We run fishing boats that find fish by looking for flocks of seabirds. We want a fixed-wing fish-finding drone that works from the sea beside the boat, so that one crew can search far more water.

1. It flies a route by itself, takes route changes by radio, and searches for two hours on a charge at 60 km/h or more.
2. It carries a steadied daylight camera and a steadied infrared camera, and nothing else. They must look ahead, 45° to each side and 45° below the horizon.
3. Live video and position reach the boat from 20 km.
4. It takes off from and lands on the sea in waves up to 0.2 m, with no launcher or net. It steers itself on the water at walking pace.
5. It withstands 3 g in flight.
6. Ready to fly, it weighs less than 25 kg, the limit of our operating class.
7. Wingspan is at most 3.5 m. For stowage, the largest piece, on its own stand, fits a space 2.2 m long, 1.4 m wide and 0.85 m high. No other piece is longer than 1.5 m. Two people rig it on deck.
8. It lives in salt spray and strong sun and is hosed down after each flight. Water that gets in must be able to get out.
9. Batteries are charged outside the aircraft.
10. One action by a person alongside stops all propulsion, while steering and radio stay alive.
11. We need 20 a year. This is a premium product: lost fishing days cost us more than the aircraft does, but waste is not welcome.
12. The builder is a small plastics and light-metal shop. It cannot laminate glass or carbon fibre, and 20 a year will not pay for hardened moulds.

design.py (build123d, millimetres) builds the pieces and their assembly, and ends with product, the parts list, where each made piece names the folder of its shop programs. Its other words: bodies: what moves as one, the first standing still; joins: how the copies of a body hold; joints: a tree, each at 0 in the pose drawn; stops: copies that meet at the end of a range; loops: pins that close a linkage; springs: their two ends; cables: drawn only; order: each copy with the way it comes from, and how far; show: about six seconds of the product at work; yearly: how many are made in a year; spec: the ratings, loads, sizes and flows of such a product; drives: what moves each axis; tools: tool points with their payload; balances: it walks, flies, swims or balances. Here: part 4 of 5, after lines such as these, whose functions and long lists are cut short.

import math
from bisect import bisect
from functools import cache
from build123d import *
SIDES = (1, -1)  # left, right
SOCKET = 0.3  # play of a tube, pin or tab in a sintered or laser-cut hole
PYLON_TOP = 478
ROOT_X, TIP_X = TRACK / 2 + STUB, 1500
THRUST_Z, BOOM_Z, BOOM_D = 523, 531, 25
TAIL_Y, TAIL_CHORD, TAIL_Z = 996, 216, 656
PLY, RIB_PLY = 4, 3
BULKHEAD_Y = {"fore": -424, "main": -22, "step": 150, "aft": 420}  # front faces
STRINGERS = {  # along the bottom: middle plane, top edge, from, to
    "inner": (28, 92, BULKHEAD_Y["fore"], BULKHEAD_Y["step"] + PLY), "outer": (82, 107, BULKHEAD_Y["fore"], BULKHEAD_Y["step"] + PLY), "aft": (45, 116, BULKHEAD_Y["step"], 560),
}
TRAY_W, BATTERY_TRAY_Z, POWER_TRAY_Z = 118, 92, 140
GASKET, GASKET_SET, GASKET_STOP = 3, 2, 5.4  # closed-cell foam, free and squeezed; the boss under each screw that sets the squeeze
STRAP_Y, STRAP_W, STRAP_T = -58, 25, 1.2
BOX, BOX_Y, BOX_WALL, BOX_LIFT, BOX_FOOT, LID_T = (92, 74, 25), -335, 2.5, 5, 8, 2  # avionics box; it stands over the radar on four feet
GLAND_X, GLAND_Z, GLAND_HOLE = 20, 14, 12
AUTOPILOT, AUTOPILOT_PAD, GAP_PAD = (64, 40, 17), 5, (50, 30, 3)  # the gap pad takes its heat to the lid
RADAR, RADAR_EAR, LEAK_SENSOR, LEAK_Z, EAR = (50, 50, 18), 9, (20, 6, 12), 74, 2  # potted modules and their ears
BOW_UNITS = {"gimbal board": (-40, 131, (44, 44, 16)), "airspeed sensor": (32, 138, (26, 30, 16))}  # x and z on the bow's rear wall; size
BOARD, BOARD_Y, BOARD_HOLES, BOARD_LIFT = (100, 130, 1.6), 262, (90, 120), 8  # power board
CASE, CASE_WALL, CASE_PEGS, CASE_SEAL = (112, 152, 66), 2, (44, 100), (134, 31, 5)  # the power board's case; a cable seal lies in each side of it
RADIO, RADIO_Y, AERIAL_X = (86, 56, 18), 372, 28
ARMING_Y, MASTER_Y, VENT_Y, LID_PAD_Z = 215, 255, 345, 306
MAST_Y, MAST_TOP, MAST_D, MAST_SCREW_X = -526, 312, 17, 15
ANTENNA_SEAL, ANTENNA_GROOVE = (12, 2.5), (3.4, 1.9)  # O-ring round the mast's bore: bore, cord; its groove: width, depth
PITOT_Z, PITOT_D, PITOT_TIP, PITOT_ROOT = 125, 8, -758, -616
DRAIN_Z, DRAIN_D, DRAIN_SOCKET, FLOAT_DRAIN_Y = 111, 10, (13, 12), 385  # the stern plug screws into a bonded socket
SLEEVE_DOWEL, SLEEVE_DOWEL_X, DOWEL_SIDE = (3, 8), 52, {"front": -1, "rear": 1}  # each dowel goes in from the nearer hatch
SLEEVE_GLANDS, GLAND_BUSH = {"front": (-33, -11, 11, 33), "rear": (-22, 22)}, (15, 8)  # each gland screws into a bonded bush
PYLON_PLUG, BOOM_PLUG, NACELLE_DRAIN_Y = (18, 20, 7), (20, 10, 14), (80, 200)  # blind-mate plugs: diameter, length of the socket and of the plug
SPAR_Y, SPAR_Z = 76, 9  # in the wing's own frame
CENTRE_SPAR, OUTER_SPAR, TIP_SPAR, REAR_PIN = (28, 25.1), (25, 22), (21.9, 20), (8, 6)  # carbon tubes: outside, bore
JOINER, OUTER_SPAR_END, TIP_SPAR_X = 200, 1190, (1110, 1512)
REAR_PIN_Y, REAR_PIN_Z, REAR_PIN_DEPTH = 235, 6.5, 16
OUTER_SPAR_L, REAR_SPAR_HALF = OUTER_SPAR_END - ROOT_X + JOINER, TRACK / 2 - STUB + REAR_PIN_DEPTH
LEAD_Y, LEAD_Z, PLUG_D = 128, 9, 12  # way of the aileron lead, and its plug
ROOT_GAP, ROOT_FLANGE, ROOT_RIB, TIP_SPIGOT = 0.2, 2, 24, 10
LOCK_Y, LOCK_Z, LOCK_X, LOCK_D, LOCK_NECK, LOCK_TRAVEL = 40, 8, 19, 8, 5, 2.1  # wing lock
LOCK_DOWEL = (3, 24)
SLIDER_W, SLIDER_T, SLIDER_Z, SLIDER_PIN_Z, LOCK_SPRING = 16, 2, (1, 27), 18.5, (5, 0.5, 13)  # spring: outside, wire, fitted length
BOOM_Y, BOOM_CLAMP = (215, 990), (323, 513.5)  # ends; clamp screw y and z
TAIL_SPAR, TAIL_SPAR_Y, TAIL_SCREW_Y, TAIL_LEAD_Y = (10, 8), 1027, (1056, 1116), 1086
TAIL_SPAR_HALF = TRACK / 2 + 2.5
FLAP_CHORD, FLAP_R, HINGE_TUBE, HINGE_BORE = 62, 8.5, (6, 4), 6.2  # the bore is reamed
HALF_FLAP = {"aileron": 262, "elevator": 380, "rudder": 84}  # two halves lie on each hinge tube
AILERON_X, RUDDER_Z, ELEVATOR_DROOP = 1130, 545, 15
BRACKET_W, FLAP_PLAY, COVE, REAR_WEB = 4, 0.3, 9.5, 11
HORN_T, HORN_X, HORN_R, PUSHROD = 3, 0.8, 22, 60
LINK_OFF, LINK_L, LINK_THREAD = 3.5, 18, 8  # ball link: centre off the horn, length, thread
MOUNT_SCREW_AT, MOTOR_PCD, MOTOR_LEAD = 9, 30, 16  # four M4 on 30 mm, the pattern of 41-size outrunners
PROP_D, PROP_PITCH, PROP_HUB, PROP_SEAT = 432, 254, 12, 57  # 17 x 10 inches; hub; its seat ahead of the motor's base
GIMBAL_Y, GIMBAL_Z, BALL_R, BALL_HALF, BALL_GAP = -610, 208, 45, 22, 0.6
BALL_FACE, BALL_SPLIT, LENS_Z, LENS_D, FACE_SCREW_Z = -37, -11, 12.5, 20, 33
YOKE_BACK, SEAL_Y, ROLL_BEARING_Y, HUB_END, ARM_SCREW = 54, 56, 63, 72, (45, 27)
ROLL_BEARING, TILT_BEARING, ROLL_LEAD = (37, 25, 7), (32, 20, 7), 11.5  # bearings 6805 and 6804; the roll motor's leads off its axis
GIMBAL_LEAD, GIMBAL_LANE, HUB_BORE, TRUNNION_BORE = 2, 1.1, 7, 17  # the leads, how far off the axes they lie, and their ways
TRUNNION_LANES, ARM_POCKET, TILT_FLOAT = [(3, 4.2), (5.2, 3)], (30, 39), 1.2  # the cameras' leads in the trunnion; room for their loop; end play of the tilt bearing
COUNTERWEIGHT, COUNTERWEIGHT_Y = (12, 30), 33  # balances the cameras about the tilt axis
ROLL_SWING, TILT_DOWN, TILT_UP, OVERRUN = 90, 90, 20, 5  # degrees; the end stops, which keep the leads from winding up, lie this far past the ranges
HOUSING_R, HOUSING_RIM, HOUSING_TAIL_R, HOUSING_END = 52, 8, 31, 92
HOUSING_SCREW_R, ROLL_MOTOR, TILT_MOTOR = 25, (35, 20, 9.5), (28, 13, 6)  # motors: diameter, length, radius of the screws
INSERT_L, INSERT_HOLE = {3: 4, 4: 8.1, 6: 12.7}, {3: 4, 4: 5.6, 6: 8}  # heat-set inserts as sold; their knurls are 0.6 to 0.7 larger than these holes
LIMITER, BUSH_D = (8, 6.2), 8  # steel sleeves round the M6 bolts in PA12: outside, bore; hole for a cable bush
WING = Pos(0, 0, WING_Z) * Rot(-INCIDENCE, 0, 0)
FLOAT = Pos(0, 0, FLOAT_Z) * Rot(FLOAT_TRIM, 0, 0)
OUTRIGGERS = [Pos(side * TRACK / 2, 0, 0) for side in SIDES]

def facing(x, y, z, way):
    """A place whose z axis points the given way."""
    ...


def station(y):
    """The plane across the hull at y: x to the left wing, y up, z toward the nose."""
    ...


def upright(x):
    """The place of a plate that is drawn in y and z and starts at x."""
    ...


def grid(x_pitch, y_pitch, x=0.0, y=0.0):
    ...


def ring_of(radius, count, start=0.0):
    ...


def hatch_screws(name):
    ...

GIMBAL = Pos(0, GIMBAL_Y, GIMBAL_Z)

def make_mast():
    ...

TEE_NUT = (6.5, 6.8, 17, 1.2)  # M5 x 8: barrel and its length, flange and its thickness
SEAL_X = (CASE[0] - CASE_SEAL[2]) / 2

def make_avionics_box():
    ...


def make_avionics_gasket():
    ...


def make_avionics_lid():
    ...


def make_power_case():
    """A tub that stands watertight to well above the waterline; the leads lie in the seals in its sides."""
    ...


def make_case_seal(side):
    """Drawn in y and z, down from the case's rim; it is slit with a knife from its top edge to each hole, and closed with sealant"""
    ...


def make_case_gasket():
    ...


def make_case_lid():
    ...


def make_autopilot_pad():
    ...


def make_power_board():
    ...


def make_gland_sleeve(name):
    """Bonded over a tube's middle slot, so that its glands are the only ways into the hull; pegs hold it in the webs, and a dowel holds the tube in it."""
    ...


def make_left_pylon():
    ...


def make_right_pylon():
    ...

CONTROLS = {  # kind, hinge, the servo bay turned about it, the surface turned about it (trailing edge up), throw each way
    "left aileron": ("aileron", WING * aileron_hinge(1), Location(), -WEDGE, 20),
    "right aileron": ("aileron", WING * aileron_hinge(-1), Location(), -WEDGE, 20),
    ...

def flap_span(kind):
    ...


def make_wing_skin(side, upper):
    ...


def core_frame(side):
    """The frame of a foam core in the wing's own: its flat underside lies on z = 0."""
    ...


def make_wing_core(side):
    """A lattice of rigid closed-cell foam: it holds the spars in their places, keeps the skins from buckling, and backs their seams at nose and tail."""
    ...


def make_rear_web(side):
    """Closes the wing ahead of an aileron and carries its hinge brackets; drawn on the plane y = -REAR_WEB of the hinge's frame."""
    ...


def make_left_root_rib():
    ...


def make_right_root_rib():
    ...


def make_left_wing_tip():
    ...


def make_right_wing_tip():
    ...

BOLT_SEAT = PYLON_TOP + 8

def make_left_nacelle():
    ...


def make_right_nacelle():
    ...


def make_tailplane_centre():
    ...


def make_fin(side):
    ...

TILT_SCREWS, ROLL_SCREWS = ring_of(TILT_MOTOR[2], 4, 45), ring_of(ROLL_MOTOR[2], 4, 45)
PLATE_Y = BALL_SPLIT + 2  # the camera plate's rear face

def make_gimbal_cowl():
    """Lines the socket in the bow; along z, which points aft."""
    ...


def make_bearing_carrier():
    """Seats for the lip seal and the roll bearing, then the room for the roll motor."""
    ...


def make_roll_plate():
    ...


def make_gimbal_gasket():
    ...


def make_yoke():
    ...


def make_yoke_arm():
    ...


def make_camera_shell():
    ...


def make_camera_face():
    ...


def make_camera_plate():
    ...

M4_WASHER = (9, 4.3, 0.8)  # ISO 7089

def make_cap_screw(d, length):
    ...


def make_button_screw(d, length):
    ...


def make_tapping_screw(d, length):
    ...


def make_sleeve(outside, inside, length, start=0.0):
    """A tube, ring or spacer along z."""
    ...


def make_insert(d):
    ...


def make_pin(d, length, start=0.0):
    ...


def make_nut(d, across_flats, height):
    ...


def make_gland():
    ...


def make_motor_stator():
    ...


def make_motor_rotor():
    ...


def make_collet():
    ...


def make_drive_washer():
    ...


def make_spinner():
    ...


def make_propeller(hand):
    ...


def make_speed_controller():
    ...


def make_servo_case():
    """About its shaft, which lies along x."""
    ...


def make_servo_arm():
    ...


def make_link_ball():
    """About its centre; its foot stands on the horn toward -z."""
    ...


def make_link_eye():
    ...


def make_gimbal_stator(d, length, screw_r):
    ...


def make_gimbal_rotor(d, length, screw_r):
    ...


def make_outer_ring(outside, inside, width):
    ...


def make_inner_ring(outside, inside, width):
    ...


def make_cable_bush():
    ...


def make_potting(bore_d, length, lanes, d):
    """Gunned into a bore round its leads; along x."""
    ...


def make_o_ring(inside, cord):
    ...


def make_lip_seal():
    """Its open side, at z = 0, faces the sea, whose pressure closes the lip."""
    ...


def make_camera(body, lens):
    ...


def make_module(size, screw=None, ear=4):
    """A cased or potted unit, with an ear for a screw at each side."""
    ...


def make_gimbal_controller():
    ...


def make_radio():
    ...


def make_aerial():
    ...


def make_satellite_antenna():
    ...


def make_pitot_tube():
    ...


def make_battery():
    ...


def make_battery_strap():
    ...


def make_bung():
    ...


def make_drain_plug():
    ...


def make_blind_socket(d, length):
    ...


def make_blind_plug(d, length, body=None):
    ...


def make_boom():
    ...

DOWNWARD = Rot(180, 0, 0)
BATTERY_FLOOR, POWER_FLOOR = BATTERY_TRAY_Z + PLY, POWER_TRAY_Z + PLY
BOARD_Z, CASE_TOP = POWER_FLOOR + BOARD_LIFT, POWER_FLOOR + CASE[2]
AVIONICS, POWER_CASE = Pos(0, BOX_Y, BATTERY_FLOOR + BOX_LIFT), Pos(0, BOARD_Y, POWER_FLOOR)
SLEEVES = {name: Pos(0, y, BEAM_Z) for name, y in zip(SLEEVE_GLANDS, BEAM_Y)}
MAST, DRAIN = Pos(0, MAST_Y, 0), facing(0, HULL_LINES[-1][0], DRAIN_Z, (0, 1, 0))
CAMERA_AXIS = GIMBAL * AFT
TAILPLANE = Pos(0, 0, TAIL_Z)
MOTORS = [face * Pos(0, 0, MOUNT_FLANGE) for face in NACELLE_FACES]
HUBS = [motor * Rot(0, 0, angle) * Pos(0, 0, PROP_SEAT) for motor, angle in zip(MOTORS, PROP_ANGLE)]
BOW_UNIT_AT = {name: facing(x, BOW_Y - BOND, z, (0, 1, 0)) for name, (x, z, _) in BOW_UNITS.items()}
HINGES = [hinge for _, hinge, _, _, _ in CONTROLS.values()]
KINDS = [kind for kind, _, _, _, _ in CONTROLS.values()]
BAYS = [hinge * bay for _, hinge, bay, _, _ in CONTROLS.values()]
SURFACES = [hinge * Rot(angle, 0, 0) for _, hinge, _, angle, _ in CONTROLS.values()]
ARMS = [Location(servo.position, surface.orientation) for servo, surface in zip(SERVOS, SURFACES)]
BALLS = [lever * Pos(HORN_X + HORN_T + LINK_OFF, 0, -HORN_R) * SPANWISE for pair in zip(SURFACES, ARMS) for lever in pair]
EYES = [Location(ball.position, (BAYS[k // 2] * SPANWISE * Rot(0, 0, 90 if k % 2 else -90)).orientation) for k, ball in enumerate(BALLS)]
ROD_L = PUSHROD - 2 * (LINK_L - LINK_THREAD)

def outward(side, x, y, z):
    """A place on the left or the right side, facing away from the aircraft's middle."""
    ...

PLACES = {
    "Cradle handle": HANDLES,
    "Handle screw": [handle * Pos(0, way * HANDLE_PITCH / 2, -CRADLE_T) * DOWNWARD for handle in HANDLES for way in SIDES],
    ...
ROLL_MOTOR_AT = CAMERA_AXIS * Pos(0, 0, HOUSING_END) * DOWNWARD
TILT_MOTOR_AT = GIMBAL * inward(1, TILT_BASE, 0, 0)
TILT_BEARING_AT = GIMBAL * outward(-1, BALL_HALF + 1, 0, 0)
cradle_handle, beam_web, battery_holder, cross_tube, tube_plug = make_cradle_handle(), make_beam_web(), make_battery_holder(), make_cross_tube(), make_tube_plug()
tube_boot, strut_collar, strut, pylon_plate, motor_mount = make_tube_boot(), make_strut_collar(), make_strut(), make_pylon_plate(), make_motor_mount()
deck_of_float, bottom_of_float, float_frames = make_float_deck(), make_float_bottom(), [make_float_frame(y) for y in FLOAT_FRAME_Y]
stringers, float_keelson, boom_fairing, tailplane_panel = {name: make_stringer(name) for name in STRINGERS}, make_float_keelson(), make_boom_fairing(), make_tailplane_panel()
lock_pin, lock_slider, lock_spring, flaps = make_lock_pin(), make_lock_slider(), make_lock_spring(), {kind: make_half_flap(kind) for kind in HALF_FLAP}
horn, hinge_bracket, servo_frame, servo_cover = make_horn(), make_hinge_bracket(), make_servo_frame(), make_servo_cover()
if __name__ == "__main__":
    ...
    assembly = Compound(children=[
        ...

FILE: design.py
        Pos(0, VENT_Y, LID_PAD_Z - 18) * make_nut(12, 15, 4),  # Vent nut-1
        *[place * make_bung() for place in PLACES["Bung"]],  # Bung
        DRAIN * make_sleeve(DRAIN_SOCKET[0], DRAIN_D, DRAIN_SOCKET[1], -DRAIN_SOCKET[1]),  # Drain socket-1
        DRAIN * make_drain_plug(),  # Drain plug-1

        MAST * make_mast(),  # Mast-1
        MAST * Pos(0, 0, MAST_TOP - ANTENNA_GROOVE[1] / 2) * make_o_ring(*ANTENNA_SEAL),  # Antenna seal-1
        MAST * Pos(0, 0, MAST_TOP) * make_satellite_antenna(),  # Satellite antenna-1
        *[place * make_button_screw(3, 8) for place in PLACES["Antenna screw"]],  # Antenna screw
        facing(0, PITOT_ROOT, PITOT_Z, (0, -1, 0)) * make_pitot_tube(),  # Pitot tube-1
        BOW_UNIT_AT["gimbal board"] * make_gimbal_controller(),  # Gimbal controller-1
        BOW_UNIT_AT["airspeed sensor"] * make_module(BOW_UNITS["airspeed sensor"][2], 2.2),  # Airspeed sensor-1
        *[place * make_tapping_screw(2.2, 6.5) for place in PLACES["Bow unit screw"]],  # Bow unit screw
        Pos(0, BOX_Y, BATTERY_FLOOR + EAR) * DOWNWARD * make_module(RADAR, 3, RADAR_EAR),  # Radar altimeter-1
        *[place * make_button_screw(3, 6) for place in PLACES["Radar screw"]],  # Radar screw
        Pos(0, BULKHEAD_Y["main"] + PLY + LEAK_SENSOR[1] / 2, LEAK_Z - LEAK_SENSOR[2] / 2) * make_module(LEAK_SENSOR),  # Leak sensor-1
        AVIONICS * make_avionics_box(),  # Avionics box-1
        AVIONICS * Pos(0, 0, BOX_WALL) * make_autopilot_pad(),  # Autopilot pad-1
        AVIONICS * Pos(0, 0, BOX_WALL + AUTOPILOT_PAD) * make_module(AUTOPILOT),  # Autopilot-1
        AVIONICS * Pos(0, 0, BOX_WALL + AUTOPILOT_PAD + AUTOPILOT[2]) * make_module(GAP_PAD),  # Gap pad-1
        AVIONICS * Pos(0, 0, BOX[2]) * make_avionics_gasket(),  # Avionics gasket-1
        AVIONICS * Pos(0, 0, BOX[2] + GASKET_SET) * make_avionics_lid(),  # Avionics lid-1
        *[place * make_tapping_screw(2.9, 13) for place in PLACES["Lid screw"]],  # Lid screw
        *[place * make_button_screw(3, 12) for place in PLACES["Box screw"]],  # Box screw
        *[place * make_gland() for place in PLACES["Cable gland"]],  # Cable gland
        *[place * make_nut(12, 15, 4) for place in PLACES["Gland nut"]],  # Gland nut
        Pos(0, BOARD_Y, BOARD_Z) * make_power_board(),  # Power board-1
        *[place * make_insert(3) for place in PLACES["Board insert"]],  # Board insert
        *[place * make_button_screw(3, 6) for place in PLACES["Board screw"]],  # Board screw
        POWER_CASE * make_power_case(),  # Power case-1
        Pos(0, BOARD_Y, CASE_TOP) * upright(SEAL_X - CASE_SEAL[2] / 2) * make_case_seal(1),  # Left cable seal-1
        Pos(0, BOARD_Y, CASE_TOP) * upright(-SEAL_X - CASE_SEAL[2] / 2) * make_case_seal(-1),  # Right cable seal-1
        Pos(0, BOARD_Y, CASE_TOP) * make_case_gasket(),  # Case gasket-1
        Pos(0, BOARD_Y, CASE_TOP + GASKET_SET) * make_case_lid(),  # Case lid-1
        *[place * make_tapping_screw(2.9, 13) for place in PLACES["Case screw"]],  # Case screw
        Pos(0, RADIO_Y, POWER_FLOOR) * make_radio(),  # Radio-1
        *[place * make_button_screw(3, 6) for place in PLACES["Radio screw"]],  # Radio screw
        *[place * make_aerial() for place in PLACES["Aerial"]],  # Aerial
        *[place * make_battery() for place in PLACES["Battery"]],  # Battery
        Pos(0, STRAP_Y, BATTERY_TRAY_Z) * make_battery_strap(),  # Battery strap-1

        *[place * cross_tube for place in PLACES["Cross tube"]],  # Cross tube
        *[place * tube_plug for place in PLACES["Tube plug"]],  # Tube plug
        SLEEVES["front"] * make_gland_sleeve("front"),  # Front gland sleeve-1
        SLEEVES["rear"] * make_gland_sleeve("rear"),  # Rear gland sleeve-1
        *[place * make_sleeve(GLAND_BUSH[0], GLAND_HOLE, GLAND_BUSH[1], -GLAND_BUSH[1]) for place in PLACES["Gland bush"]],  # Gland bush
        *[place * make_gland() for place in PLACES["Sleeve gland"]],  # Sleeve gland
        *[place * make_pin(*SLEEVE_DOWEL) for place in PLACES["Sleeve dowel"]],  # Sleeve dowel
        *[place * tube_boot for place in PLACES["Tube boot"]],  # Tube boot
        *[place * strut_collar for place in PLACES["Strut collar"]],  # Strut collar
        *[place * strut for place in PLACES["Strut"]],  # Strut
        *[place * make_cap_screw(5, 20) for place in PLACES["Strut screw"]],  # Strut screw
        *[place * make_button_screw(6, 16) for place in PLACES["Beam bolt"]],  # Beam bolt
        *[place * make_sleeve(*LIMITER, 4) for place in PLACES["Beam bolt sleeve"]],  # Beam bolt sleeve
        *[place * deck_of_float for place in PLACES["Float deck"]],  # Float deck
        *[place * bottom_of_float for place in PLACES["Float bottom"]],  # Float bottom
        *[place * float_frames[0] for place in PLACES["Fore float frame"]],  # Fore float frame
        *[place * float_frames[1] for place in PLACES["Aft float frame"]],  # Aft float frame
        *[place * float_keelson for place in PLACES["Float keelson"]],  # Float keelson
        OUTRIGGERS[0] * make_left_pylon(),  # Left pylon-1
        OUTRIGGERS[1] * make_right_pylon(),  # Right pylon-1
        *[place * pylon_plate for place in PLACES["Pylon plate"]],  # Pylon plate
        *[place * make_tapping_screw(2.9, 9.5) for place in PLACES["Plate screw"]],  # Plate screw
        *[place * make_speed_controller() for place in PLACES["Speed controller"]],  # Speed controller
        *[place * make_tapping_screw(2.9, 9.5) for place in PLACES["Controller screw"]],  # Controller screw
        *[place * make_insert(6) for place in PLACES["Pylon insert"]],  # Pylon insert
        *[place * make_cap_screw(6, 16) for place in PLACES["Wing bolt"]],  # Wing bolt
        *[place * make_sleeve(*LIMITER, BOLT_SEAT - PYLON_TOP - 2.5) for place in PLACES["Wing bolt sleeve"]],  # Wing bolt sleeve
        *[place * make_blind_socket(*PYLON_PLUG[:2]) for place in PLACES["Motor socket"]],  # Motor socket
        *[place * make_blind_socket(*PYLON_PLUG[:2]) for place in PLACES["Signal socket"]],  # Signal socket

        WING * make_wing_skin(0, True),  # Centre upper skin-1
        WING * make_wing_skin(0, False),  # Centre lower skin-1
        WING * core_frame(0) * make_wing_core(0),  # Centre core-1
        WING * outward(1, -ROOT_X, SPAR_Y, SPAR_Z) * make_sleeve(*CENTRE_SPAR, 2 * ROOT_X),  # Centre spar-1
        WING * outward(1, -REAR_SPAR_HALF, REAR_PIN_Y, REAR_PIN_Z) * make_sleeve(*REAR_PIN, 2 * REAR_SPAR_HALF),  # Centre rear spar-1
        OUTRIGGERS[0] * make_left_nacelle(),  # Left nacelle-1
        OUTRIGGERS[1] * make_right_nacelle(),  # Right nacelle-1
        *[place * lock_slider for place in PLACES["Lock slider"]],  # Lock slider
        *[place * lock_spring for place in PLACES["Lock spring"]],  # Lock spring
        *[place * make_pin(*LOCK_DOWEL) for place in PLACES["Lock dowel"]],  # Lock dowel
        *[place * make_blind_socket(PLUG_D, 14) for place in PLACES["Wing socket"]],  # Wing socket
        *[place * make_blind_plug(*PYLON_PLUG[::2]) for place in PLACES["Motor plug"]],  # Motor plug
        *[place * make_blind_plug(*PYLON_PLUG[::2]) for place in PLACES["Signal plug"]],  # Signal plug
        *[place * make_blind_socket(*BOOM_PLUG[:2]) for place in PLACES["Boom socket"]],  # Boom socket
        WING * make_wing_skin(1, True),  # Left upper skin-1
        WING * make_wing_skin(1, False),  # Left lower skin-1
        WING * make_wing_skin(-1, True),  # Right upper skin-1
        WING * make_wing_skin(-1, False),  # Right lower skin-1
        WING * make_left_root_rib(),  # Left root rib-1
        WING * make_right_root_rib(),  # Right root rib-1
        WING * make_left_wing_tip(),  # Left wing tip-1
        WING * make_right_wing_tip(),  # Right wing tip-1
        HINGES[0] * station(-REAR_WEB).location * make_rear_web(1),  # Left rear web-1
        HINGES[1] * station(-REAR_WEB).location * make_rear_web(-1),  # Right rear web-1
        WING * core_frame(1) * make_wing_core(1),  # Left core-1
        WING * core_frame(-1) * make_wing_core(-1),  # Right core-1
        *[place * make_sleeve(*OUTER_SPAR, OUTER_SPAR_L) for place in PLACES["Outer spar"]],  # Outer spar
        *[place * make_sleeve(*TIP_SPAR, TIP_SPAR_X[1] - TIP_SPAR_X[0]) for place in PLACES["Tip spar"]],  # Tip spar
        *[place * make_sleeve(*REAR_PIN, REAR_PIN_DEPTH + ROOT_RIB) for place in PLACES["Rear pin"]],  # Rear pin
        *[place * lock_pin for place in PLACES["Lock pin"]],  # Lock pin
        *[place * make_blind_plug(PLUG_D, ROOT_RIB) for place in PLACES["Wing plug"]],  # Wing plug
        *[place * make_insert(4) for place in PLACES["Wing insert"]],  # Wing insert
        *[place * make_sleeve(*M4_WASHER) for place in PLACES["Wing washer"]],  # Wing washer
        *[place * make_cap_screw(4, 16) for place in PLACES["Wing screw"]],  # Wing screw

        *[place * motor_mount for place in PLACES["Motor mount"]],  # Motor mount
        *[place * make_button_screw(3, 6) for place in PLACES["Mount screw"]],  # Mount screw
        *[place * make_motor_stator() for place in PLACES["Motor stator"]],  # Motor stator
        *[place * make_motor_rotor() for place in PLACES["Motor rotor"]],  # Motor rotor
        *[place * make_cap_screw(4, 10) for place in PLACES["Motor screw"]],  # Motor screw
        HUBS[0] * make_collet(),  # Left collet-1
        HUBS[1] * make_collet(),  # Right collet-1
        *[place * make_drive_washer() for place in PLACES["Drive washer"]],  # Drive washer
        HUBS[0] * make_propeller(1),  # Left propeller-1
        HUBS[1] * make_propeller(-1),  # Right propeller-1
        HUBS[0] * Pos(0, 0, PROP_HUB) * make_spinner(),  # Left spinner-1
        HUBS[1] * Pos(0, 0, PROP_HUB) * make_spinner(),  # Right spinner-1

        *[place * make_boom() for place in PLACES["Boom"]],  # Boom
        *[place * make_blind_plug(*BOOM_PLUG[::2], BOOM_D - 2 - SOCKET) for place in PLACES["Boom plug"]],  # Boom plug
        *[place * boom_fairing for place in PLACES["Boom fairing"]],  # Boom fairing
        *[place * make_cap_screw(4, 30) for place in PLACES["Clamp screw"]],  # Clamp screw
        *[place * make_nut(4, 7, 5) for place in PLACES["Clamp nut"]],  # Clamp nut
        *[place * make_sleeve(*M4_WASHER) for place in PLACES["Clamp washer"]],  # Clamp washer
        *[place * make_cap_screw(4, 40) for place in PLACES["Boom bolt"]],  # Boom bolt
        *[place * make_sleeve(*M4_WASHER) for place in PLACES["Boom washer"]],  # Boom washer
        *[place * make_nut(4, 7, 5) for place in PLACES["Boom nut"]],  # Boom nut
        OUTRIGGERS[0] * make_fin(1),  # Left fin-1
        OUTRIGGERS[1] * make_fin(-1),  # Right fin-1
        TAILPLANE * make_tailplane_centre(),  # Tailplane centre-1
        *[place * tailplane_panel for place in PLACES["Tailplane panel"]],  # Tailplane panel
        outward(1, -TAIL_SPAR_HALF, TAIL_SPAR_Y, TAIL_Z) * make_sleeve(*TAIL_SPAR, 2 * TAIL_SPAR_HALF),  # Tail spar-1
        *[place * make_insert(4) for place in PLACES["Tail insert"]],  # Tail insert
        *[place * make_cap_screw(4, 25) for place in PLACES["Tail screw"]],  # Tail screw

        *[place * flaps["aileron"] for place in PLACES["Aileron half"]],  # Aileron half
        *[place * flaps["elevator"] for place in PLACES["Elevator half"]],  # Elevator half
        *[place * flaps["rudder"] for place in PLACES["Rudder half"]],  # Rudder half
        *[place * make_sleeve(*HINGE_TUBE, flap_span("aileron")) for place in PLACES["Aileron hinge tube"]],  # Aileron hinge tube
        *[place * make_sleeve(*HINGE_TUBE, flap_span("elevator")) for place in PLACES["Elevator hinge tube"]],  # Elevator hinge tube
        *[place * make_sleeve(*HINGE_TUBE, flap_span("rudder")) for place in PLACES["Rudder hinge tube"]],  # Rudder hinge tube
        *[place * horn for place in PLACES["Horn"]],  # Horn
        *[place * hinge_bracket for place in PLACES["Hinge bracket"]],  # Hinge bracket
        *[place * servo_frame for place in PLACES["Servo frame"]],  # Servo frame
        *[place * servo_cover for place in PLACES["Servo cover"]],  # Servo cover
        *[place * make_tapping_screw(2.2, 6.5) for place in PLACES["Cover screw"]],  # Cover screw
        *[place * make_servo_case() for place in PLACES["Servo case"]],  # Servo case
        *[place * make_servo_arm() for place in PLACES["Servo arm"]],  # Servo arm
        *[place * make_tapping_screw(2.2, 6.5) for place in PLACES["Servo screw"]],  # Servo screw
        *[place * make_link_ball() for place in PLACES["Link ball"]],  # Link ball
        *[place * make_link_eye() for place in PLACES["Link eye"]],  # Link eye
        *[place * make_cap_screw(2, 8) for place in PLACES["Link screw"]],  # Link screw
        *[place * make_pin(3, ROD_L, -ROD_L) for place in PLACES["Pushrod"]],  # Pushrod
        *[place * make_nut(3, 5.5, 2.4) for place in PLACES["Pushrod nut"]],  # Pushrod nut

        CAMERA_AXIS * make_gimbal_cowl(),  # Gimbal cowl-1
        CAMERA_AXIS * make_bearing_carrier(),  # Bearing carrier-1
        *[place * make_insert(3) for place in PLACES["Gimbal insert"]],  # Gimbal insert
        CAMERA_AXIS * Pos(0, 0, SEAL_Y) * make_lip_seal(),  # Roll seal-1
        CAMERA_AXIS * Pos(0, 0, ROLL_BEARING_Y) * make_outer_ring(*ROLL_BEARING),  # Roll bearing outer ring-1
        CAMERA_AXIS * Pos(0, 0, ROLL_BEARING_Y) * make_inner_ring(*ROLL_BEARING),  # Roll bearing inner ring-1
        ROLL_MOTOR_AT * make_gimbal_stator(*ROLL_MOTOR),  # Roll stator-1
        ROLL_MOTOR_AT * make_gimbal_rotor(*ROLL_MOTOR),  # Roll rotor-1
        CAMERA_AXIS * Pos(0, 0, HOUSING_END) * make_roll_plate(),  # Roll plate-1
        CAMERA_AXIS * Pos(0, 0, HOUSING_END + 2) * make_gimbal_gasket(),  # Gimbal gasket-1
        *[place * make_button_screw(3, 12) for place in PLACES["Gimbal screw"]],  # Gimbal screw
        *[place * make_cap_screw(2, 5) for place in PLACES["Roll stator screw"]],  # Roll stator screw
        *[place * make_cap_screw(2, 20) for place in PLACES["Roll rotor screw"]],  # Roll rotor screw
        GIMBAL * make_yoke(),  # Yoke-1
        GIMBAL * make_yoke_arm(),  # Yoke arm-1
        *[place * make_tapping_screw(2.9, 13) for place in PLACES["Arm screw"]],  # Arm screw
        TILT_BEARING_AT * make_outer_ring(*TILT_BEARING),  # Tilt bearing outer ring-1
        TILT_BEARING_AT * make_inner_ring(*TILT_BEARING),  # Tilt bearing inner ring-1
        TILT_MOTOR_AT * make_gimbal_stator(*TILT_MOTOR),  # Tilt stator-1
        TILT_MOTOR_AT * make_gimbal_rotor(*TILT_MOTOR),  # Tilt rotor-1
        *[place * make_cap_screw(2, 6) for place in PLACES["Tilt stator screw"]],  # Tilt stator screw
        *[place * make_cap_screw(2, 5) for place in PLACES["Tilt rotor screw"]],  # Tilt rotor screw
        GIMBAL * make_camera_shell(),  # Camera shell-1
        GIMBAL * outward(1, -COUNTERWEIGHT[1] / 2, COUNTERWEIGHT_Y, 0) * make_pin(*COUNTERWEIGHT),  # Counterweight-1
        GIMBAL * make_camera_face(),  # Camera face-1
        GIMBAL * station(PLATE_Y).location * make_camera_plate(),  # Camera plate-1
        GIMBAL * facing(0, BALL_SPLIT, LENS_Z, (0, -1, 0)) * make_camera(12, 14),  # Daylight camera-1
        GIMBAL * facing(0, BALL_SPLIT, -LENS_Z, (0, -1, 0)) * make_camera(11, 16),  # Thermal camera-1
        GIMBAL * facing(0, BALL_FACE, LENS_Z, (0, 1, 0)) * make_pin(LENS_D, 2),  # Glass window-1
        GIMBAL * facing(0, BALL_FACE, -LENS_Z, (0, 1, 0)) * make_pin(LENS_D, 2),  # Germanium window-1
        *[place * make_cap_screw(2, 5) for place in PLACES["Camera screw"]],  # Camera screw
        *[place * make_cable_bush() for place in PLACES["Cable bush"]],  # Cable bush
        GIMBAL * Pos(0, HUB_END - 7, 0) * Rot(0, 0, 90) * make_potting(HUB_BORE, 10, grid(2 * GIMBAL_LANE, 2 * GIMBAL_LANE), GIMBAL_LEAD),  # Hub potting-1
        GIMBAL * Pos(-BALL_HALF, 0, 0) * make_potting(TRUNNION_BORE, 4, TRUNNION_LANES, GIMBAL_LEAD),  # Trunnion potting-1
        *[place * make_tapping_screw(2.9, 13) for place in PLACES["Face screw"]],  # Face screw
    ])


# ================================================================ the product: pieces
RED, DARK, WHITE, GREY = "#f0482a paint", "#33353a paint", "#eeeeea paint", "#b9bbb8 paint"
RAW_PA12, BRIGHT, CARBON, BLACK = "#d8d8d4 plastic", "aluminium", "#26272b plastic", "black plastic"
ALLOY = "aluminium 6061-T6"
HANDS = ("Left", "Right")
FLOORS = [f"Floor frame {letter}" for letter in "ABCDE"]
STRINGER_NAMES = [f"{name.title()} stringer" for name in STRINGERS]


def made(material, finish, *names, **words):
    return {name: {"folder": name.lower().replace(" ", "_"), "material": material, "finish": finish, **words} for name in names}


def standard(size, *names, **words):
    return {name: {"bought": size, **words} for name in names}


def stainless(size, *names, finish="stainless steel"):
    """Standard fasteners of grade A4, for sea water."""
    return standard(size, *names, material="stainless steel 316", finish=finish)


def bought(what, material, finish, grams, **words):
    return {"bought": what, "material": material, "finish": finish, "grams": grams, **words}


def carbon_tube(outside, inside, length, finish=CARBON):
    return bought(f"carbon fibre tube {outside:g} x {inside:g} x {length:.0f}", "carbon fibre", finish, round(1.55e-3 * math.pi / 4 * (outside ** 2 - inside ** 2) * length))


def thread(d, pitch, start, end, male=False):
    return {"male": male, "d": d, "pitch": pitch, "from": list(start), "to": list(end)}


def tapped(d, pitch, points, start, end):
    return [thread(d, pitch, (x, y, start), (x, y, end)) for x, y in points]


MOTOR = "sealed brushless outrunner motor 4125, 200 KV, 44.4 V 1550 W, 45 A for 15 s"
SERVO_UNIT = "waterproof wing servo 15 mm, 7.4 V 12 W, steel gears 320:1, 2 N m, with arm"
ROLL_UNIT = "waterproof hollow-shaft gimbal motor 2808 with magnetic encoder, 12 V 12 W"
TILT_UNIT = "waterproof hollow-shaft gimbal motor 2204 with magnetic encoder, 12 V 6 W"
NUT_HAND = {"Left": "right-hand", "Right": "left-hand"}  # seen from ahead, the left propeller turns anticlockwise; its drag tightens the nut
BALL_LINK = "ball link M3 with 5 mm ball, bore 2"

PIECES = {
    **made("ASA", RED, "Deck", "Hull bottom", "Float deck", "Float bottom", *(f"{panel} {face} skin" for panel in ("Centre", "Left", "Right") for face in ("upper", "lower"))),
    **made("PA12", RED, "Bow", "Fore coaming", "Aft coaming", "Fore hatch", "Aft hatch", "Mast", "Boom fairing", "Tailplane centre", "Tailplane panel", "Aileron half", "Elevator half", "Rudder half",
           "Hinge bracket", "Servo cover", *(f"{hand} {piece}" for hand in HANDS for piece in ("pylon", "nacelle", "root rib", "wing tip", "fin"))),
    **made("PA12", DARK, "Stern cap", "Tube boot", "Yoke", "Yoke arm", "Camera shell", "Camera face", "Cradle handle"),
    **made("PA12", WHITE, "Gimbal cowl"),
    **made("PA12", RAW_PA12, "Bearing carrier", "Battery holder", "Avionics box", "Power case", "Front gland sleeve", "Rear gland sleeve", "Servo frame"),
    **made("plywood", "birch", "Fore bulkhead", "Main bulkhead", "Step bulkhead", "Aft bulkhead", *FLOORS, "Beam web", "Battery tray", "Tray doubler", "Power tray", "Fore float frame", "Aft float frame",
           "Float keelson", *STRINGER_NAMES, "Left rear web", "Right rear web"),
    **made("foam", "#cfe0ee foam", "Centre core", "Left core", "Right core"),  # rigid and closed-cell
    **made("foam", "black foam", "Fore hatch gasket", "Aft hatch gasket", "Avionics gasket", "Gimbal gasket", "Case gasket", "Holder pad"),  # closed-cell EPDM
    **made("rubber EPDM", "black rubber", "Left cable seal", "Right cable seal"),  # solid, so that they squeeze the case gasket
    **made("foam", "black foam", "Fore saddle", "Aft saddle", "Autopilot pad"),
    **made("aluminium 5052-H32", GREY, "Cradle"),
    **made("aluminium 5052-H32", DARK, "Pylon plate"),
    **made("aluminium 5052-H32", BRIGHT, "Roll plate", "Camera plate"),
    **made("aluminium 5052-H32", "black anodised aluminium", "Avionics lid", "Case lid"),
    **made(ALLOY, BRIGHT, "Horn", threads=tapped(2, 0.4, [(0, -HORN_R)], 0, HORN_T)),
    **made(ALLOY, BRIGHT, "Cross tube", "Strut collar", "Tube plug"),
    **made(ALLOY, GREY, "Strut"),
    **made(ALLOY, "black anodised aluminium", "Motor mount"),
    **made("stainless steel 316", "stainless steel", "Lock pin", "Lock slider", "Lock spring"),
    **made("FR4", "green plastic", "Power board"),

    **stainless("TAPPING 2.2x6.5", "Bow unit screw", "Cover screw", "Servo screw"),
    **stainless("TAPPING 2.9x9.5", "Handle screw", "Plate screw", "Controller screw"),
    **stainless("TAPPING 2.9x13", "Lid screw", "Case screw", "Arm screw", "Face screw"),
    **stainless("ISO4762 M2x5", "Camera screw", "Roll stator screw", "Tilt rotor screw"),
    **stainless("ISO4762 M2x6", "Tilt stator screw"),
    **stainless("ISO4762 M2x8", "Link screw"),
    **stainless("ISO4762 M2x20", "Roll rotor screw"),
    **stainless("ISO4762 M4x10", "Motor screw"),
    **stainless("ISO4762 M4x16", "Wing screw"),
    **stainless("ISO4762 M4x25", "Tail screw"),
    **stainless("ISO4762 M4x30", "Clamp screw"),
    **stainless("ISO4762 M4x40", "Boom bolt"),
    **stainless("ISO7089 M4", "Clamp washer", "Boom washer", "Wing washer"),
    **stainless("ISO4762 M5x12", "Holder screw"),
    **stainless("ISO7089 M5", "Holder washer"),
    **stainless("ISO4762 M5x20", "Strut screw"),
    **stainless("ISO4762 M6x16", "Wing bolt"),
    **stainless("ISO7380 M3x6", "Radio screw", "Mount screw", "Radar screw", "Board screw"),
    **stainless("ISO7380 M3x8", "Antenna screw"),
    **stainless("ISO7380 M3x10", "Hatch screw"),
    **stainless("ISO7380 M3x12", "Gimbal screw", "Box screw"),
    **stainless("ISO7380 M6x16", "Beam bolt", finish="blackened stainless steel"),
    **stainless("ISO4032 M3", "Pushrod nut"),
    **stainless("ISO10511 M4", "Clamp nut", "Boom nut"),
    **standard("INSERT M3x4", "Hatch insert", "Gimbal insert", "Board insert"),
    **stainless("ISO2338 3x24", "Lock dowel"),
    **stainless("ISO2338 3x8", "Sleeve dowel"),
    **stainless(f"ROD M3x{ROD_L}", "Pushrod"),
    **standard("GLAND M12", "Cable gland", "Sleeve gland"),
    **standard(f"ORING {ANTENNA_SEAL[0]}x{ANTENNA_SEAL[1]}", "Antenna seal", material="rubber EPDM", finish="black rubber"),

    "Centre spar": carbon_tube(*CENTRE_SPAR, 2 * ROOT_X),
    "Centre rear spar": carbon_tube(*REAR_PIN, 2 * REAR_SPAR_HALF),
    "Outer spar": carbon_tube(*OUTER_SPAR, OUTER_SPAR_L),
    "Tip spar": carbon_tube(*TIP_SPAR, TIP_SPAR_X[1] - TIP_SPAR_X[0]),
    "Rear pin": carbon_tube(*REAR_PIN, REAR_PIN_DEPTH + ROOT_RIB),
    "Boom": carbon_tube(BOOM_D, BOOM_D - 2, BOOM_Y[1] - BOOM_Y[0], RED),  # bought black, cross-drilled, and sprayed with the airframe but for its ends
    "Tail spar": carbon_tube(*TAIL_SPAR, 2 * TAIL_SPAR_HALF),
    **{f"{kind.title()} hinge tube": carbon_tube(*HINGE_TUBE, flap_span(kind)) for kind in HALF_FLAP},
    "Motor stator": bought(MOTOR, "aluminium", DARK, 230, threads=tapped(4, 0.7, ring_of(MOTOR_PCD / 2, 4, 45), 0, 7)),
    "Motor rotor": bought(MOTOR, "steel", DARK, 140),
    **{f"{hand} collet": bought(f"split collet clamp for a 6 mm shaft, with M8 {NUT_HAND[hand]} stud", "aluminium", BRIGHT, 3, threads=[thread(8, 1.25, (0, 0, PROP_HUB - 4), (0, 0, PROP_HUB + 9), True)]) for hand in HANDS},
    "Drive washer": bought("knurled propeller drive washer 24 with cone seat", "aluminium", BRIGHT, 6),
    **{f"{hand} spinner": bought(f"spinner nut M8, {NUT_HAND[hand]} thread", "aluminium", DARK, 11, threads=[thread(8, 1.25, (0, 0, 0), (0, 0, 10))]) for hand in HANDS},
    "Left propeller": bought("carbon propeller 17 x 10, right-handed", "carbon fibre", "#c4c6c6 plastic", 58),
    "Right propeller": bought("carbon propeller 17 x 10, left-handed", "carbon fibre", "#c4c6c6 plastic", 58),
    "Speed controller": bought("potted brushless speed controller 12S 60 A with heat sink and sealed plugs, limited to 45 A", "aluminium", DARK, 110),
    "Servo case": bought(SERVO_UNIT, "aluminium", BLACK, 36),
    "Servo arm": bought(SERVO_UNIT, "aluminium", BRIGHT, 3, threads=[thread(2, 0.4, (HORN_X, 0, -HORN_R), (HORN_X + HORN_T, 0, -HORN_R))]),
    "Link ball": bought(BALL_LINK, "stainless steel", "stainless steel", 0.5),
    "Link eye": bought(BALL_LINK, "PA6", BLACK, 0.4, threads=[thread(3, 0.5, (LINK_L, 0, 0), (LINK_L - LINK_THREAD - 1, 0, 0))]),
    "Roll stator": bought(ROLL_UNIT, "aluminium", DARK, 36, threads=tapped(2, 0.4, ROLL_SCREWS, 0, 3.6)),
    "Roll rotor": bought(ROLL_UNIT, "aluminium", DARK, 24, threads=tapped(2, 0.4, ROLL_SCREWS, ROLL_MOTOR[1], ROLL_MOTOR[1] - 3.6)),
    "Tilt stator": bought(TILT_UNIT, "aluminium", DARK, 14, threads=tapped(2, 0.4, TILT_SCREWS, 0, 3.6)),
    "Tilt rotor": bought(TILT_UNIT, "aluminium", DARK, 10, threads=tapped(2, 0.4, TILT_SCREWS, TILT_MOTOR[1], TILT_MOTOR[1] - 3.6)),
    **{f"Roll bearing {ring} ring": bought("shielded stainless ball bearing 6805-ZZ, 25 x 37 x 7", "stainless steel", "stainless steel", grams) for ring, grams in (("outer", 14), ("inner", 7))},
    **{f"Tilt bearing {ring} ring": bought("stainless ball bearing with non-contact seals 6804-2RZ, 20 x 32 x 7", "stainless steel", "stainless steel", grams) for ring, grams in (("outer", 12), ("inner", 6))},
    "Roll seal": bought("springless rotary lip seal 25 x 32 x 4, NBR", "rubber NBR", "black rubber", 1.5),
    "Daylight camera": bought("daylight camera module 1080p with lens and gyroscope, 5 V 2 W", "aluminium", BLACK, 14, threads=tapped(2, 0.4, [(8, 0), (-8, 0)], 0, 3.5)),
    "Thermal camera": bought("thermal camera core 640 x 512 with lens, 5 V 1 W", "aluminium", BLACK, 20, threads=tapped(2, 0.4, [(8, 0), (-8, 0)], 0, 3.5)),
    "Glass window": bought("coated glass window 20 x 2", "glass", "clear", 1.6),
    "Germanium window": bought("germanium window 20 x 2", "glass", "#1c1c26 plastic", 3.3),
    "Counterweight": bought("stainless parallel pin 12 x 30", "stainless steel", "stainless steel", 27),
    "Gimbal controller": bought("two-axis gimbal controller and Ethernet video encoder, potted in a finned case, 12 V 3 W", "aluminium", DARK, 70),
    "Airspeed sensor": bought("potted airspeed sensor with CAN hub and static outlet, 5 V 0.3 W", "PA6", BLACK, 18),
    "Pitot tube": bought("drained pitot-static probe 8 x 142", "aluminium", DARK, 14),
    "Satellite antenna": bought("helical satellite antenna with receiver and compass, 5 V 1 W", "ASA", "#a9a6a6 plastic", 70, threads=tapped(3, 0.5, [(side * MAST_SCREW_X, 0) for side in SIDES], 0, 7)),
    "Radar altimeter": bought("sealed radar altimeter 24 GHz, 5 V 2 W", "PA6", BLACK, 65),
    "Leak sensor": bought("self-adhesive bilge water sensor, 5 V", "PA6", BLACK, 3),
    "Autopilot": bought("autopilot with inertial unit, barometer and static port, 5 V 3 W", "aluminium", DARK, 60),
    "Gap pad": bought("soft thermal gap pad 50 x 30 x 3, self-adhesive", "silicone", "grey rubber", 9),
    "Radio": bought("sealed data and video radio 2.4 GHz with serial and Ethernet ports, finned case, 12 V 8 W", "aluminium", BRIGHT, 180, threads=[thread(6.35, 0.706, (side * AERIAL_X, 0, RADIO[2]), (side * AERIAL_X, 0, RADIO[2] + 6), True) for side in SIDES]),
    "Aerial": bought("dipole aerial 2.4 GHz, SMA", "ABS", BLACK, 9, threads=[thread(6.35, 0.706, (0, 0, 0), (0, 0, 6.5))]),
    "Battery": bought("lithium battery pack 6S 22.2 V 27 Ah with protection circuit, thermistor and pull loop", "lithium cells", "#2b4a86 plastic", 2650),
    "Battery strap": bought("hook-and-loop battery strap 25 x 550", "fabric", "black fabric", 12, flexible=True),
    **{f"{name} socket": bought(f"sealed anti-spark {name.lower()} switch, socket M22 with loop key, 60 V {amps} A", "PA6", BLACK, 32, threads=[thread(22, 1, (0, 0, -8), (0, 0, -21), True)]) for name, amps in (("Arming", 120), ("Master", 30))},
    **{f"{name} socket nut": bought("panel nut M22 x 1", "PA6", BLACK, 2, threads=[thread(22, 1, (0, 0, 0), (0, 0, 5))]) for name in ("Arming", "Master")},
    "Main fuse": bought("sealed holder with bolt-down fuse 125 A 58 V", "PA6", BLACK, 30),
    "Holder wing screw": bought("stainless wing screw DIN 316 M5 x 12", "stainless steel", "stainless steel", 6, threads=[thread(5, 0.8, (0, 0, 0), (0, 0, -12), True)]),
    **{name: bought(f"heat-set insert M{d} x {INSERT_L[d]} for a hole of {INSERT_HOLE[d]}", "brass", "brass", grams, threads=[thread(d, pitch, (0, 0, 0), (0, 0, -INSERT_L[d]))])
       for name, d, pitch, grams in (("Tail insert", 4, 0.7, 1), ("Wing insert", 4, 0.7, 1), ("Pylon insert", 6, 1, 3))},
    "Vent": bought("membrane pressure vent M12 x 1.5", "PA6", BLACK, 4, threads=[thread(12, 1.5, (0, 0, -2), (0, 0, -19), True)]),
    **{name: bought("gland lock nut M12 x 1.5", "PA6", BLACK, 0.5, threads=[thread(12, 1.5, (0, 0, 0), (0, 0, 4))]) for name in ("Vent nut", "Gland nut")},
    **{name: bought("barbed knock-in threaded bush M3 x 4 for wood", "brass", "brass", 0.2, threads=[thread(3, 0.5, (0, 0, 0), (0, 0, -INSERT_L[3]))]) for name in ("Battery tray insert", "Power tray insert")},
    "Beam bolt sleeve": bought("compression limiter sleeve M6, 8 x 4", "stainless steel", "stainless steel", 0.6),
    "Wing bolt sleeve": bought("compression limiter sleeve M6, 8 x 5.5", "stainless steel", "stainless steel", 0.9),
    "Cable bush": bought("rubber cable bush for an 8 mm hole, bore 6", "rubber EPDM", "black rubber", 0.1),
    **{name: bought("non-slump polyurethane sealant, gunned round the leads", "TPU", "grey rubber", grams) for name, grams in (("Hub potting", 0.3), ("Trunnion potting", 1))},
    "Tee nut": bought("tee nut M5 x 8, four prongs, stainless", "stainless steel", "stainless steel", 2.7, threads=[thread(5, 0.8, (0, 0, -TEE_NUT[1]), (0, 0, TEE_NUT[3]))]),
    "Bung": bought("rubber drain bung 10", "rubber EPDM", "black rubber", 1),
    "Gland bush": bought("bond-in threaded bush M12 x 1.5, 15 x 8", "brass", "brass", 4, threads=[thread(GLAND_HOLE, 1.5, (0, 0, 0), (0, 0, -GLAND_BUSH[1]))]),
    "Drain socket": bought("bond-in stainless threaded bush M10, 13 x 12", "stainless steel", "stainless steel", 5, threads=[thread(DRAIN_D, 1.5, (0, 0, 0), (0, 0, -DRAIN_SOCKET[1]))]),
    "Drain plug": bought("stainless drain plug M10 x 10 with a captive NBR seal under its head", "stainless steel", "stainless steel", 9, threads=[thread(DRAIN_D, 1.5, (0, 0, 0), (0, 0, -10), True)]),
    "Wing socket": bought("sealed blind-mate socket 12 mm, 3 poles, 5 A", "PA6", BLACK, 3),
    "Wing plug": bought("sealed blind-mate plug 12 mm, 3 poles, 5 A, keyed", "PA6", BLACK, 5),
    **{f"{name} {half}": bought(f"sealed blind-mate {half} {size}, keyed, with leads", "PA6", BLACK, grams) for half, grams in (("socket", 8), ("plug", 6))
       for name, size in (("Motor", "18 mm, 3 poles, 60 A"), ("Signal", "18 mm, 9 poles, 5 A"), ("Boom", "20 mm, 6 poles, 5 A"))},
}


# ================================================================ the product: bodies, joins and joints
def point(place, *local):
    return list((place * Pos(*local or (0, 0, 0))).position)


def way(place, local=(0, 0, 1)):
    return list((place * Pos(*local)).position - place.position)

def copies(name, share=0, shares=1):
    """The copies of a piece, or one of several equal shares of them."""
    count = len(PLACES[name]) // shares if name in PLACES else 1
    return [f"{name}-{share * count + k + 1}" for k in range(count)]


def each(*names):
    return [copy for name in names for copy in copies(name)]


def joined(kind, first, second):
    return [[a, b, kind] for a in first for b in second]


def surface_copies(k, piece):
    """The halves or the hinge tube of the kth control surface."""
    return copies(f"{KINDS[k].title()} {piece}", KINDS[:k].count(KINDS[k]), KINDS.count(KINDS[k]))


def hinge_joint(name, on, moves, place, axis, span=None):
    return {"name": name, "type": "hinge", "on": on, "moves": moves, "at": point(place), "axis": way(place, axis), **({"range": span} if span else {})}


X, Y, Z = (1, 0, 0), (0, 1, 0), (0, 0, 1)
BULKHEADS = each("Fore bulkhead", "Main bulkhead", "Step bulkhead", "Aft bulkhead")
BRACKET_SEATS = [["Left rear web-1"] * 3, ["Right rear web-1"] * 3, ["Tailplane panel-2", "Tailplane centre-1", "Tailplane panel-1"], ["Left fin-1"] * 3, ["Right fin-1"] * 3]

bodies = {
    "airframe": [],
    "gimbal yoke": each("Yoke", "Yoke arm", "Arm screw", "Roll rotor", "Roll rotor screw", "Roll bearing inner ring", "Tilt stator", "Tilt stator screw", "Tilt bearing outer ring", "Hub potting"),
    "camera": each("Camera shell", "Camera face", "Camera plate", "Daylight camera", "Thermal camera", "Glass window", "Germanium window", "Camera screw", "Face screw", "Counterweight", "Tilt rotor", "Tilt rotor screw", "Tilt bearing inner ring")
              + each("Trunnion potting") + copies("Cable bush", 1, 2),
}
joints = [hinge_joint("gimbal roll", "airframe", "gimbal yoke", GIMBAL * Pos(0, ROLL_BEARING_Y, 0), Y, [-ROLL_SWING, ROLL_SWING]), hinge_joint("camera tilt", "gimbal yoke", "camera", GIMBAL, (-1, 0, 0), [-TILT_DOWN, TILT_UP])]
drives = [{"joint": "gimbal roll", "by": each("Roll stator", "Roll rotor"), "rated": 0.08, "peak": 0.15, "speed": 120},
          {"joint": "camera tilt", "by": each("Tilt stator", "Tilt rotor"), "rated": 0.03, "peak": 0.05, "speed": 120}]
loops, springs, stops = [], [], []
# Screws in metal threads are set with thread locker, and those through a wet wall are bedded in sealant; neither is listed
joins = [
    *joined("glue", each("Fore saddle", "Aft saddle"), ["Cradle-1"]),
    *joined("rests", ["Hull bottom-1"], each("Fore saddle", "Aft saddle")),
    *joined("glue", BULKHEADS + each("Bow", "Stern cap"), each("Hull bottom", "Deck")),
    *joined("glue", each(*FLOORS, *STRINGER_NAMES, "Deck"), ["Hull bottom-1"]),
    *joined("glue", each("Inner stringer", "Outer stringer"), BULKHEADS[:3] + each(*FLOORS)),
    *joined("glue", each("Aft stringer"), BULKHEADS[2:]),
    *joined("glue", each("Fore bulkhead", "Main bulkhead", "Step bulkhead", *FLOORS, "Tray doubler", "Inner stringer"), ["Battery tray-1"]),
    *([f"Tee nut-{k + 1}", f"Tray doubler-{k // 2 + 1}", "press"] for k in range(4)),  # held by their prongs
    *joined("glue", each("Step bulkhead", "Aft bulkhead", "Power case"), ["Power tray-1"]),
    *joined("glue", each("Left cable seal", "Right cable seal"), ["Power case-1"]),
    *([pad, holder, "glue"] for pad, holder in zip(each("Holder pad"), each("Battery holder"))),
    *(join for tube, sleeve, dowel in zip(each("Cross tube"), each("Front gland sleeve", "Rear gland sleeve"), each("Sleeve dowel")) for join in joined("glue", [tube, dowel, *each("Beam web")], [sleeve])),
    *joined("glue", each("Main bulkhead", "Step bulkhead", "Cross tube"), each("Beam web")),
    *joined("glue", each("Gland bush")[:len(SLEEVE_GLANDS["front"])], ["Front gland sleeve-1"]),
    *joined("glue", each("Gland bush")[len(SLEEVE_GLANDS["front"]):], ["Rear gland sleeve-1"]),
    *joined("glue", each("Fore coaming", "Aft coaming", "Tube boot"), ["Deck-1"]),
    *joined("glue", each("Mast", "Pitot tube", "Gimbal cowl"), ["Bow-1"]),
    *joined("glue", each("Avionics box", "Autopilot"), ["Autopilot pad-1"]),
    *joined("glue", each("Glass window", "Germanium window"), ["Camera face-1"]),
    *joined("glue", each("Centre core"), each("Centre upper skin", "Centre lower skin", "Centre spar", "Centre rear spar", "Left nacelle", "Right nacelle")),
    *joined("glue", each("Left nacelle", "Right nacelle"), each("Centre spar", "Centre rear spar")),
    *joined("glue", each("Tailplane centre", "Tailplane panel"), ["Tail spar-1"]),
    *joined("glue", each("Tailplane panel"), ["Tailplane centre-1"]),
    *joined("press", each("Battery tray insert"), ["Battery tray-1"]),  # bushes in plywood hold by barbs; all inserts in PA12 are knurled and melted in
    *joined("press", each("Power tray insert"), ["Power tray-1"]),
    *joined("press", each("Board insert"), ["Power case-1"]),
    *joined("press", each("Hatch insert")[:len(hatch_screws("fore"))], ["Fore coaming-1"]),
    *joined("press", each("Hatch insert")[len(hatch_screws("fore")):], ["Aft coaming-1"]),
    *joined("press", each("Gimbal insert", "Roll seal"), ["Bearing carrier-1"]),
    *joined("press", copies("Cable bush", 0, 2), ["Roll plate-1"]),
    *joined("press", copies("Cable bush", 1, 2), ["Camera plate-1"]),
    *joined("tie", each("Battery strap"), each("Battery", "Battery tray")),  # closed by hook and loop
    ["Centre upper skin-1", "Centre lower skin-1", "glue"],
    ["Leak sensor-1", "Main bulkhead-1", "glue"],
    ["Drain socket-1", "Stern cap-1", "glue"],
    ["Hub potting-1", "Yoke-1", "glue"],
    ["Trunnion potting-1", "Camera shell-1", "glue"],
    ["Roll plate-1", "Bearing carrier-1", "glue"],  # silicone sealant in this screwed joint and the next; it peels off for service
    ["Camera face-1", "Camera shell-1", "glue"],
    ["Main fuse-1", "Battery holder-2", "glue"],
    ["Gap pad-1", "Autopilot-1", "glue"],
    ["Counterweight-1", "Camera shell-1", "glue"],
    ["Roll bearing outer ring-1", "Bearing carrier-1", "glue"],  # retaining compound in all four milled bearing seats
    ["Roll bearing inner ring-1", "Yoke-1", "glue"],
    ["Tilt bearing outer ring-1", "Yoke arm-1", "glue"],  # it has no shoulder, and cures where the tilt motor holds it
    ["Tilt bearing inner ring-1", "Camera shell-1", "glue"],
]
for k, hand in enumerate(HANDS):
    mine = lambda *names: [copy for name in names for copy in copies(name, k, 2)]
    own = lambda *names: [f"{hand} {name}-1" for name in names]
    propeller, lock, skins = f"{hand.lower()} propeller", f"{hand.lower()} wing lock", own("upper skin", "lower skin")
    bodies |= {propeller: mine("Motor rotor", "Drive washer") + own("collet", "propeller", "spinner"), lock: mine("Lock slider")}
    joints += [hinge_joint(propeller, "airframe", propeller, MOTORS[k], (0, 0, SIDES[k])),
               {"name": lock, "type": "slide", "on": "airframe", "moves": lock, "at": point(PLACES["Lock spring"][k], 0, 0, LOCK_SPRING[2]), "axis": way(WING, (0, 0, -1)), "range": [0, LOCK_TRAVEL]}]
    drives.append({"joint": propeller, "by": mine("Motor stator", "Motor rotor"), "rated": 1.6, "peak": 2.1, "speed": 45600})
    springs.append({"copy": f"Lock spring-{k + 1}", "from": ["airframe", point(PLACES["Lock spring"][k])], "to": [lock, point(PLACES["Lock spring"][k], 0, 0, LOCK_SPRING[2])]})
    stops += [{"joint": lock, "at": at, "between": mine("Lock slider", "Lock dowel")} for at in (0, LOCK_TRAVEL)]
    joins += [
        *([tube, copy, "glue"] for name in ("Tube plug", "Tube boot") for tube, copy in zip(each("Cross tube"), mine(name))),
        *([tube, copy, "clamp"] for tube, copy in zip(each("Cross tube"), mine("Strut collar"))),
        *joined("glue", mine("Fore float frame", "Aft float frame"), mine("Float deck", "Float bottom", "Float keelson")),
        *joined("glue", mine("Float keelson"), mine("Float bottom")),
        *joined("glue", mine("Float bottom") + own("pylon"), mine("Float deck")),
        *joined("press", [f"Bung-{k + 1}"], mine("Float deck")),
        *joined("press", mine("Pylon insert"), own("pylon")),
        *joined("glue", mine("Beam bolt sleeve", "Motor socket", "Signal socket"), own("pylon")),
        *joined("glue", mine("Lock dowel", "Wing bolt sleeve", "Motor plug", "Signal plug", "Boom socket"), own("nacelle")),  # each plug cures mated, which sets it
        *joined("press", mine("Wing insert"), own("root rib")),
        *joined("press", mine("Tail insert"), mine("Tailplane panel")),
        *joined("glue", mine("Wing socket") + each("Centre upper skin", "Centre lower skin"), own("nacelle")),
        *joined("glue", own("core", "root rib", "wing tip", "rear web"), skins),
        *joined("glue", own("root rib", "wing tip", "rear web"), own("core")),
        *joined("glue", own("core", "root rib") + mine("Tip spar"), mine("Outer spar")),
        *joined("glue", own("core", "wing tip"), mine("Tip spar")),
        *joined("glue", mine("Lock pin", "Rear pin", "Wing plug"), own("root rib")),  # they cure plugged into the nacelle, which sets them
        *joined("glue", skins[:1] + mine("Servo frame"), skins[1:]),
        *joined("glue", mine("Boom fairing", "Boom plug") + own("fin"), mine("Boom")),
        *joined("clamp", own("nacelle"), mine("Boom")),
        *joined("clamp", own("collet"), mine("Motor rotor")),  # the spinner nut draws the collet into the drive washer's cone
    ]
for k, (name, (_, _, _, angle, throw)) in enumerate(CONTROLS.items()):
    droop = ELEVATOR_DROOP * (name == "elevator")
    span, servo, pushrod = [droop - throw, droop + throw], f"{name} servo", f"{name} pushrod"
    balls, screws = copies("Link ball", k, 5), copies("Link screw", k, 5)
    bodies |= {name: [*surface_copies(k, "half"), *surface_copies(k, "hinge tube"), f"Horn-{k + 1}", balls[0], screws[0]],
               servo: [f"Servo arm-{k + 1}", balls[1], screws[1]], pushrod: [f"Pushrod-{k + 1}", *copies("Link eye", k, 5), *copies("Pushrod nut", k, 5)]}
    joints += [hinge_joint(name, "airframe", name, SURFACES[k], X, span), hinge_joint(servo, "airframe", servo, ARMS[k], X, span), hinge_joint(pushrod, servo, pushrod, BALLS[2 * k + 1], Z, [-span[1], -span[0]])]
    loops.append({"between": [pushrod, name], "at": point(BALLS[2 * k]), "axis": way(BALLS[2 * k])})
    drives.append({"joint": name, "by": [f"Servo case-{k + 1}", f"Servo arm-{k + 1}"], "rated": 1, "peak": 2, "speed": 400})
    joins += [*joined("glue", [*surface_copies(k, "half"), f"Horn-{k + 1}"], surface_copies(k, "hinge tube")), [f"Horn-{k + 1}", surface_copies(k, "half")[1], "glue"],
              *([bracket, seat, "glue"] for bracket, seat in zip(copies("Hinge bracket", k, 5), BRACKET_SEATS[k]))]


# ================================================================ the product: order of assembly
def put(what, towards, travel):
    return {"put": [what] if isinstance(what, str) else what, "from": list(towards), "travel": travel}


def first(*what):
    return {"put": list(what)}


def poured(*names):
    return {"put": each(*names), "in_place": "poured"}


def built(name, steps, towards, travel, **words):
    """A group that is built aside, and the step that puts it in."""
    return [{"group": name, "steps": steps}, {**put(f"@{name}", towards, travel), **words}]


def driven(name, share=0, shares=1, travel=30):
    """Screws, inserts and the like, each put in along its own z axis; those that lie parallel share a step."""
    steps = {}
    for copy in copies(name, share, shares):
        axis = tuple(round(c, 5) for c in way(PLACES[name][int(copy.split("-")[-1]) - 1]))
        steps.setdefault(axis, put([], axis, travel))["put"].append(copy)
    return list(steps.values())


ABOVE, BELOW, AHEAD, ASTERN, LEFT, RIGHT = Z, (0, 0, -1), (0, -1, 0), Y, X, (-1, 0, 0)
WING_UP, WING_DOWN = way(WING), way(WING, BELOW)


def control_steps(k):
    """Hangs the kth control surface, then fits its servo and its pushrod."""
    name, halves, brackets = list(CONTROLS)[k], surface_copies(k, "half"), copies("Hinge bracket", k, 5)
    along, back, span = way(HINGES[k], X), way(HINGES[k], RIGHT), flap_span(KINDS[k])
    balls, eyes, nuts = (copies(piece, k, 5) for piece in ("Link ball", "Link eye", "Pushrod nut"))
    return [
        *built(name, [first(*surface_copies(k, "hinge tube")), put(f"Horn-{k + 1}", along, span), put(halves[1], along, span), put(brackets[2], along, 20),
                      put(brackets[1], back, span), put(halves[0], back, span), put(brackets[0], back, 20)], way(HINGES[k], Y), 100),
        *built(f"{name} servo", [first(f"Servo cover-{k + 1}"), put([f"Servo case-{k + 1}", f"Servo arm-{k + 1}"], way(BAYS[k]), 40), *driven("Servo screw", k, 5)], way(BAYS[k], BELOW), 40),
        *driven("Cover screw", k, 5),
        *built(f"{name} pushrod", [first(f"Pushrod-{k + 1}"), *(put(what, way(EYES[2 * k + end], RIGHT), 15) for end in (0, 1) for what in (nuts[end], [eyes[end], balls[end]]))], along, 20),
        *driven("Link screw", k, 5, 15),
    ]


def outrigger_steps(k):
    mine = lambda name: copies(name, k, 2)
    out, up = (SIDES[k], 0, 0), way(FLOAT)
    return [
        put(mine("Tube plug"), out, 30), put(mine("Tube boot"), out, 360), put(mine("Strut collar"), out, 320),
        *built(f"{HANDS[k].lower()} outrigger", [
            first(*mine("Float bottom")), put(mine("Float keelson"), up, 100), put(mine("Fore float frame") + mine("Aft float frame"), up, 100), put(mine("Float deck"), up, 80), put(f"Bung-{k + 1}", up, 20), put(f"{HANDS[k]} pylon-1", up, 60),
            *driven("Pylon insert", k, 2), *driven("Motor socket", k, 2), *driven("Signal socket", k, 2), *driven("Beam bolt sleeve", k, 2, 50), put(mine("Pylon plate"), (-SIDES[k], 0, 0), 40), *driven("Plate screw", k, 2), *driven("Speed controller", k, 2, 60), *driven("Controller screw", k, 2)], out, 100),
        *driven("Beam bolt", k, 2, 50), put(mine("Strut"), ABOVE, 30), *driven("Strut screw", k, 2),
    ]


def nacelle_steps(k):
    mine = lambda name: copies(name, k, 2)
    return built(f"{HANDS[k].lower()} nacelle", [first(f"{HANDS[k]} nacelle-1"), put(mine("Lock spring"), WING_UP, 50), put(mine("Lock slider"), WING_UP, 40), *driven("Lock dowel", k, 2), *driven("Wing socket", k, 2),
                                                *driven("Clamp nut", k, 2), *driven("Boom nut", k, 2), *driven("Wing bolt sleeve", k, 2, 100), put(mine("Motor plug") + mine("Signal plug"), BELOW, 20),
                                                *driven("Boom socket", k, 2, 150)], (SIDES[k], 0, 0), 100)


def wing_steps(k):
    mine, hand = lambda name: copies(name, k, 2), HANDS[k]
    out, inboard = (SIDES[k], 0, 0), (-SIDES[k], 0, 0)
    return built(f"{hand.lower()} wing", [
        first(f"{hand} core-1"), put(mine("Outer spar"), way(WING * core_frame(SIDES[k])), 50), put(mine("Tip spar"), out, 420), put(f"{hand} root rib-1", inboard, 260), *driven("Wing insert", k, 2),
        put(mine("Lock pin") + mine("Rear pin") + mine("Wing plug"), inboard, 50), put(f"{hand} wing tip-1", out, 40),
        put(mine("Servo frame"), way(BAYS[k], BELOW), 50), put(f"{hand} lower skin-1", WING_DOWN, 50), put(f"{hand} rear web-1", way(HINGES[k]), 50),
        put(f"{hand} upper skin-1", WING_UP, 60), *control_steps(k)], out, JOINER + 20, aside={f"Lock slider-{k + 1}": way(WING, (0, 0, -LOCK_TRAVEL))})


def motor_steps(k):
    mine = lambda name: copies(name, k, 2)
    return [*built(f"{HANDS[k].lower()} motor", [first(*mine("Motor mount")), put(mine("Motor stator") + mine("Motor rotor"), AHEAD, 20), *driven("Motor screw", k, 2)], AHEAD, 40), *driven("Mount screw", k, 2, 15)]


def fin_steps(k):
    mine = lambda name: copies(name, k, 2)
    return [*built(f"{HANDS[k].lower()} boom", [first(f"{HANDS[k]} fin-1"), put(mine("Boom"), AHEAD, 120), put(mine("Boom fairing"), AHEAD, 370), put(mine("Boom plug"), AHEAD, 30), *control_steps(3 + k)], (SIDES[k], 0, 0), 60),
            *driven("Tail screw", k, 2, 40)]


order = [
    first("Cradle-1"), *(put(copies("Fore saddle", ply, 2) + copies("Aft saddle", ply, 2), ABOVE, 120) for ply in (0, 1)), *driven("Cradle handle", travel=40), *driven("Handle screw"),
    put("Hull bottom-1", ABOVE, 100),
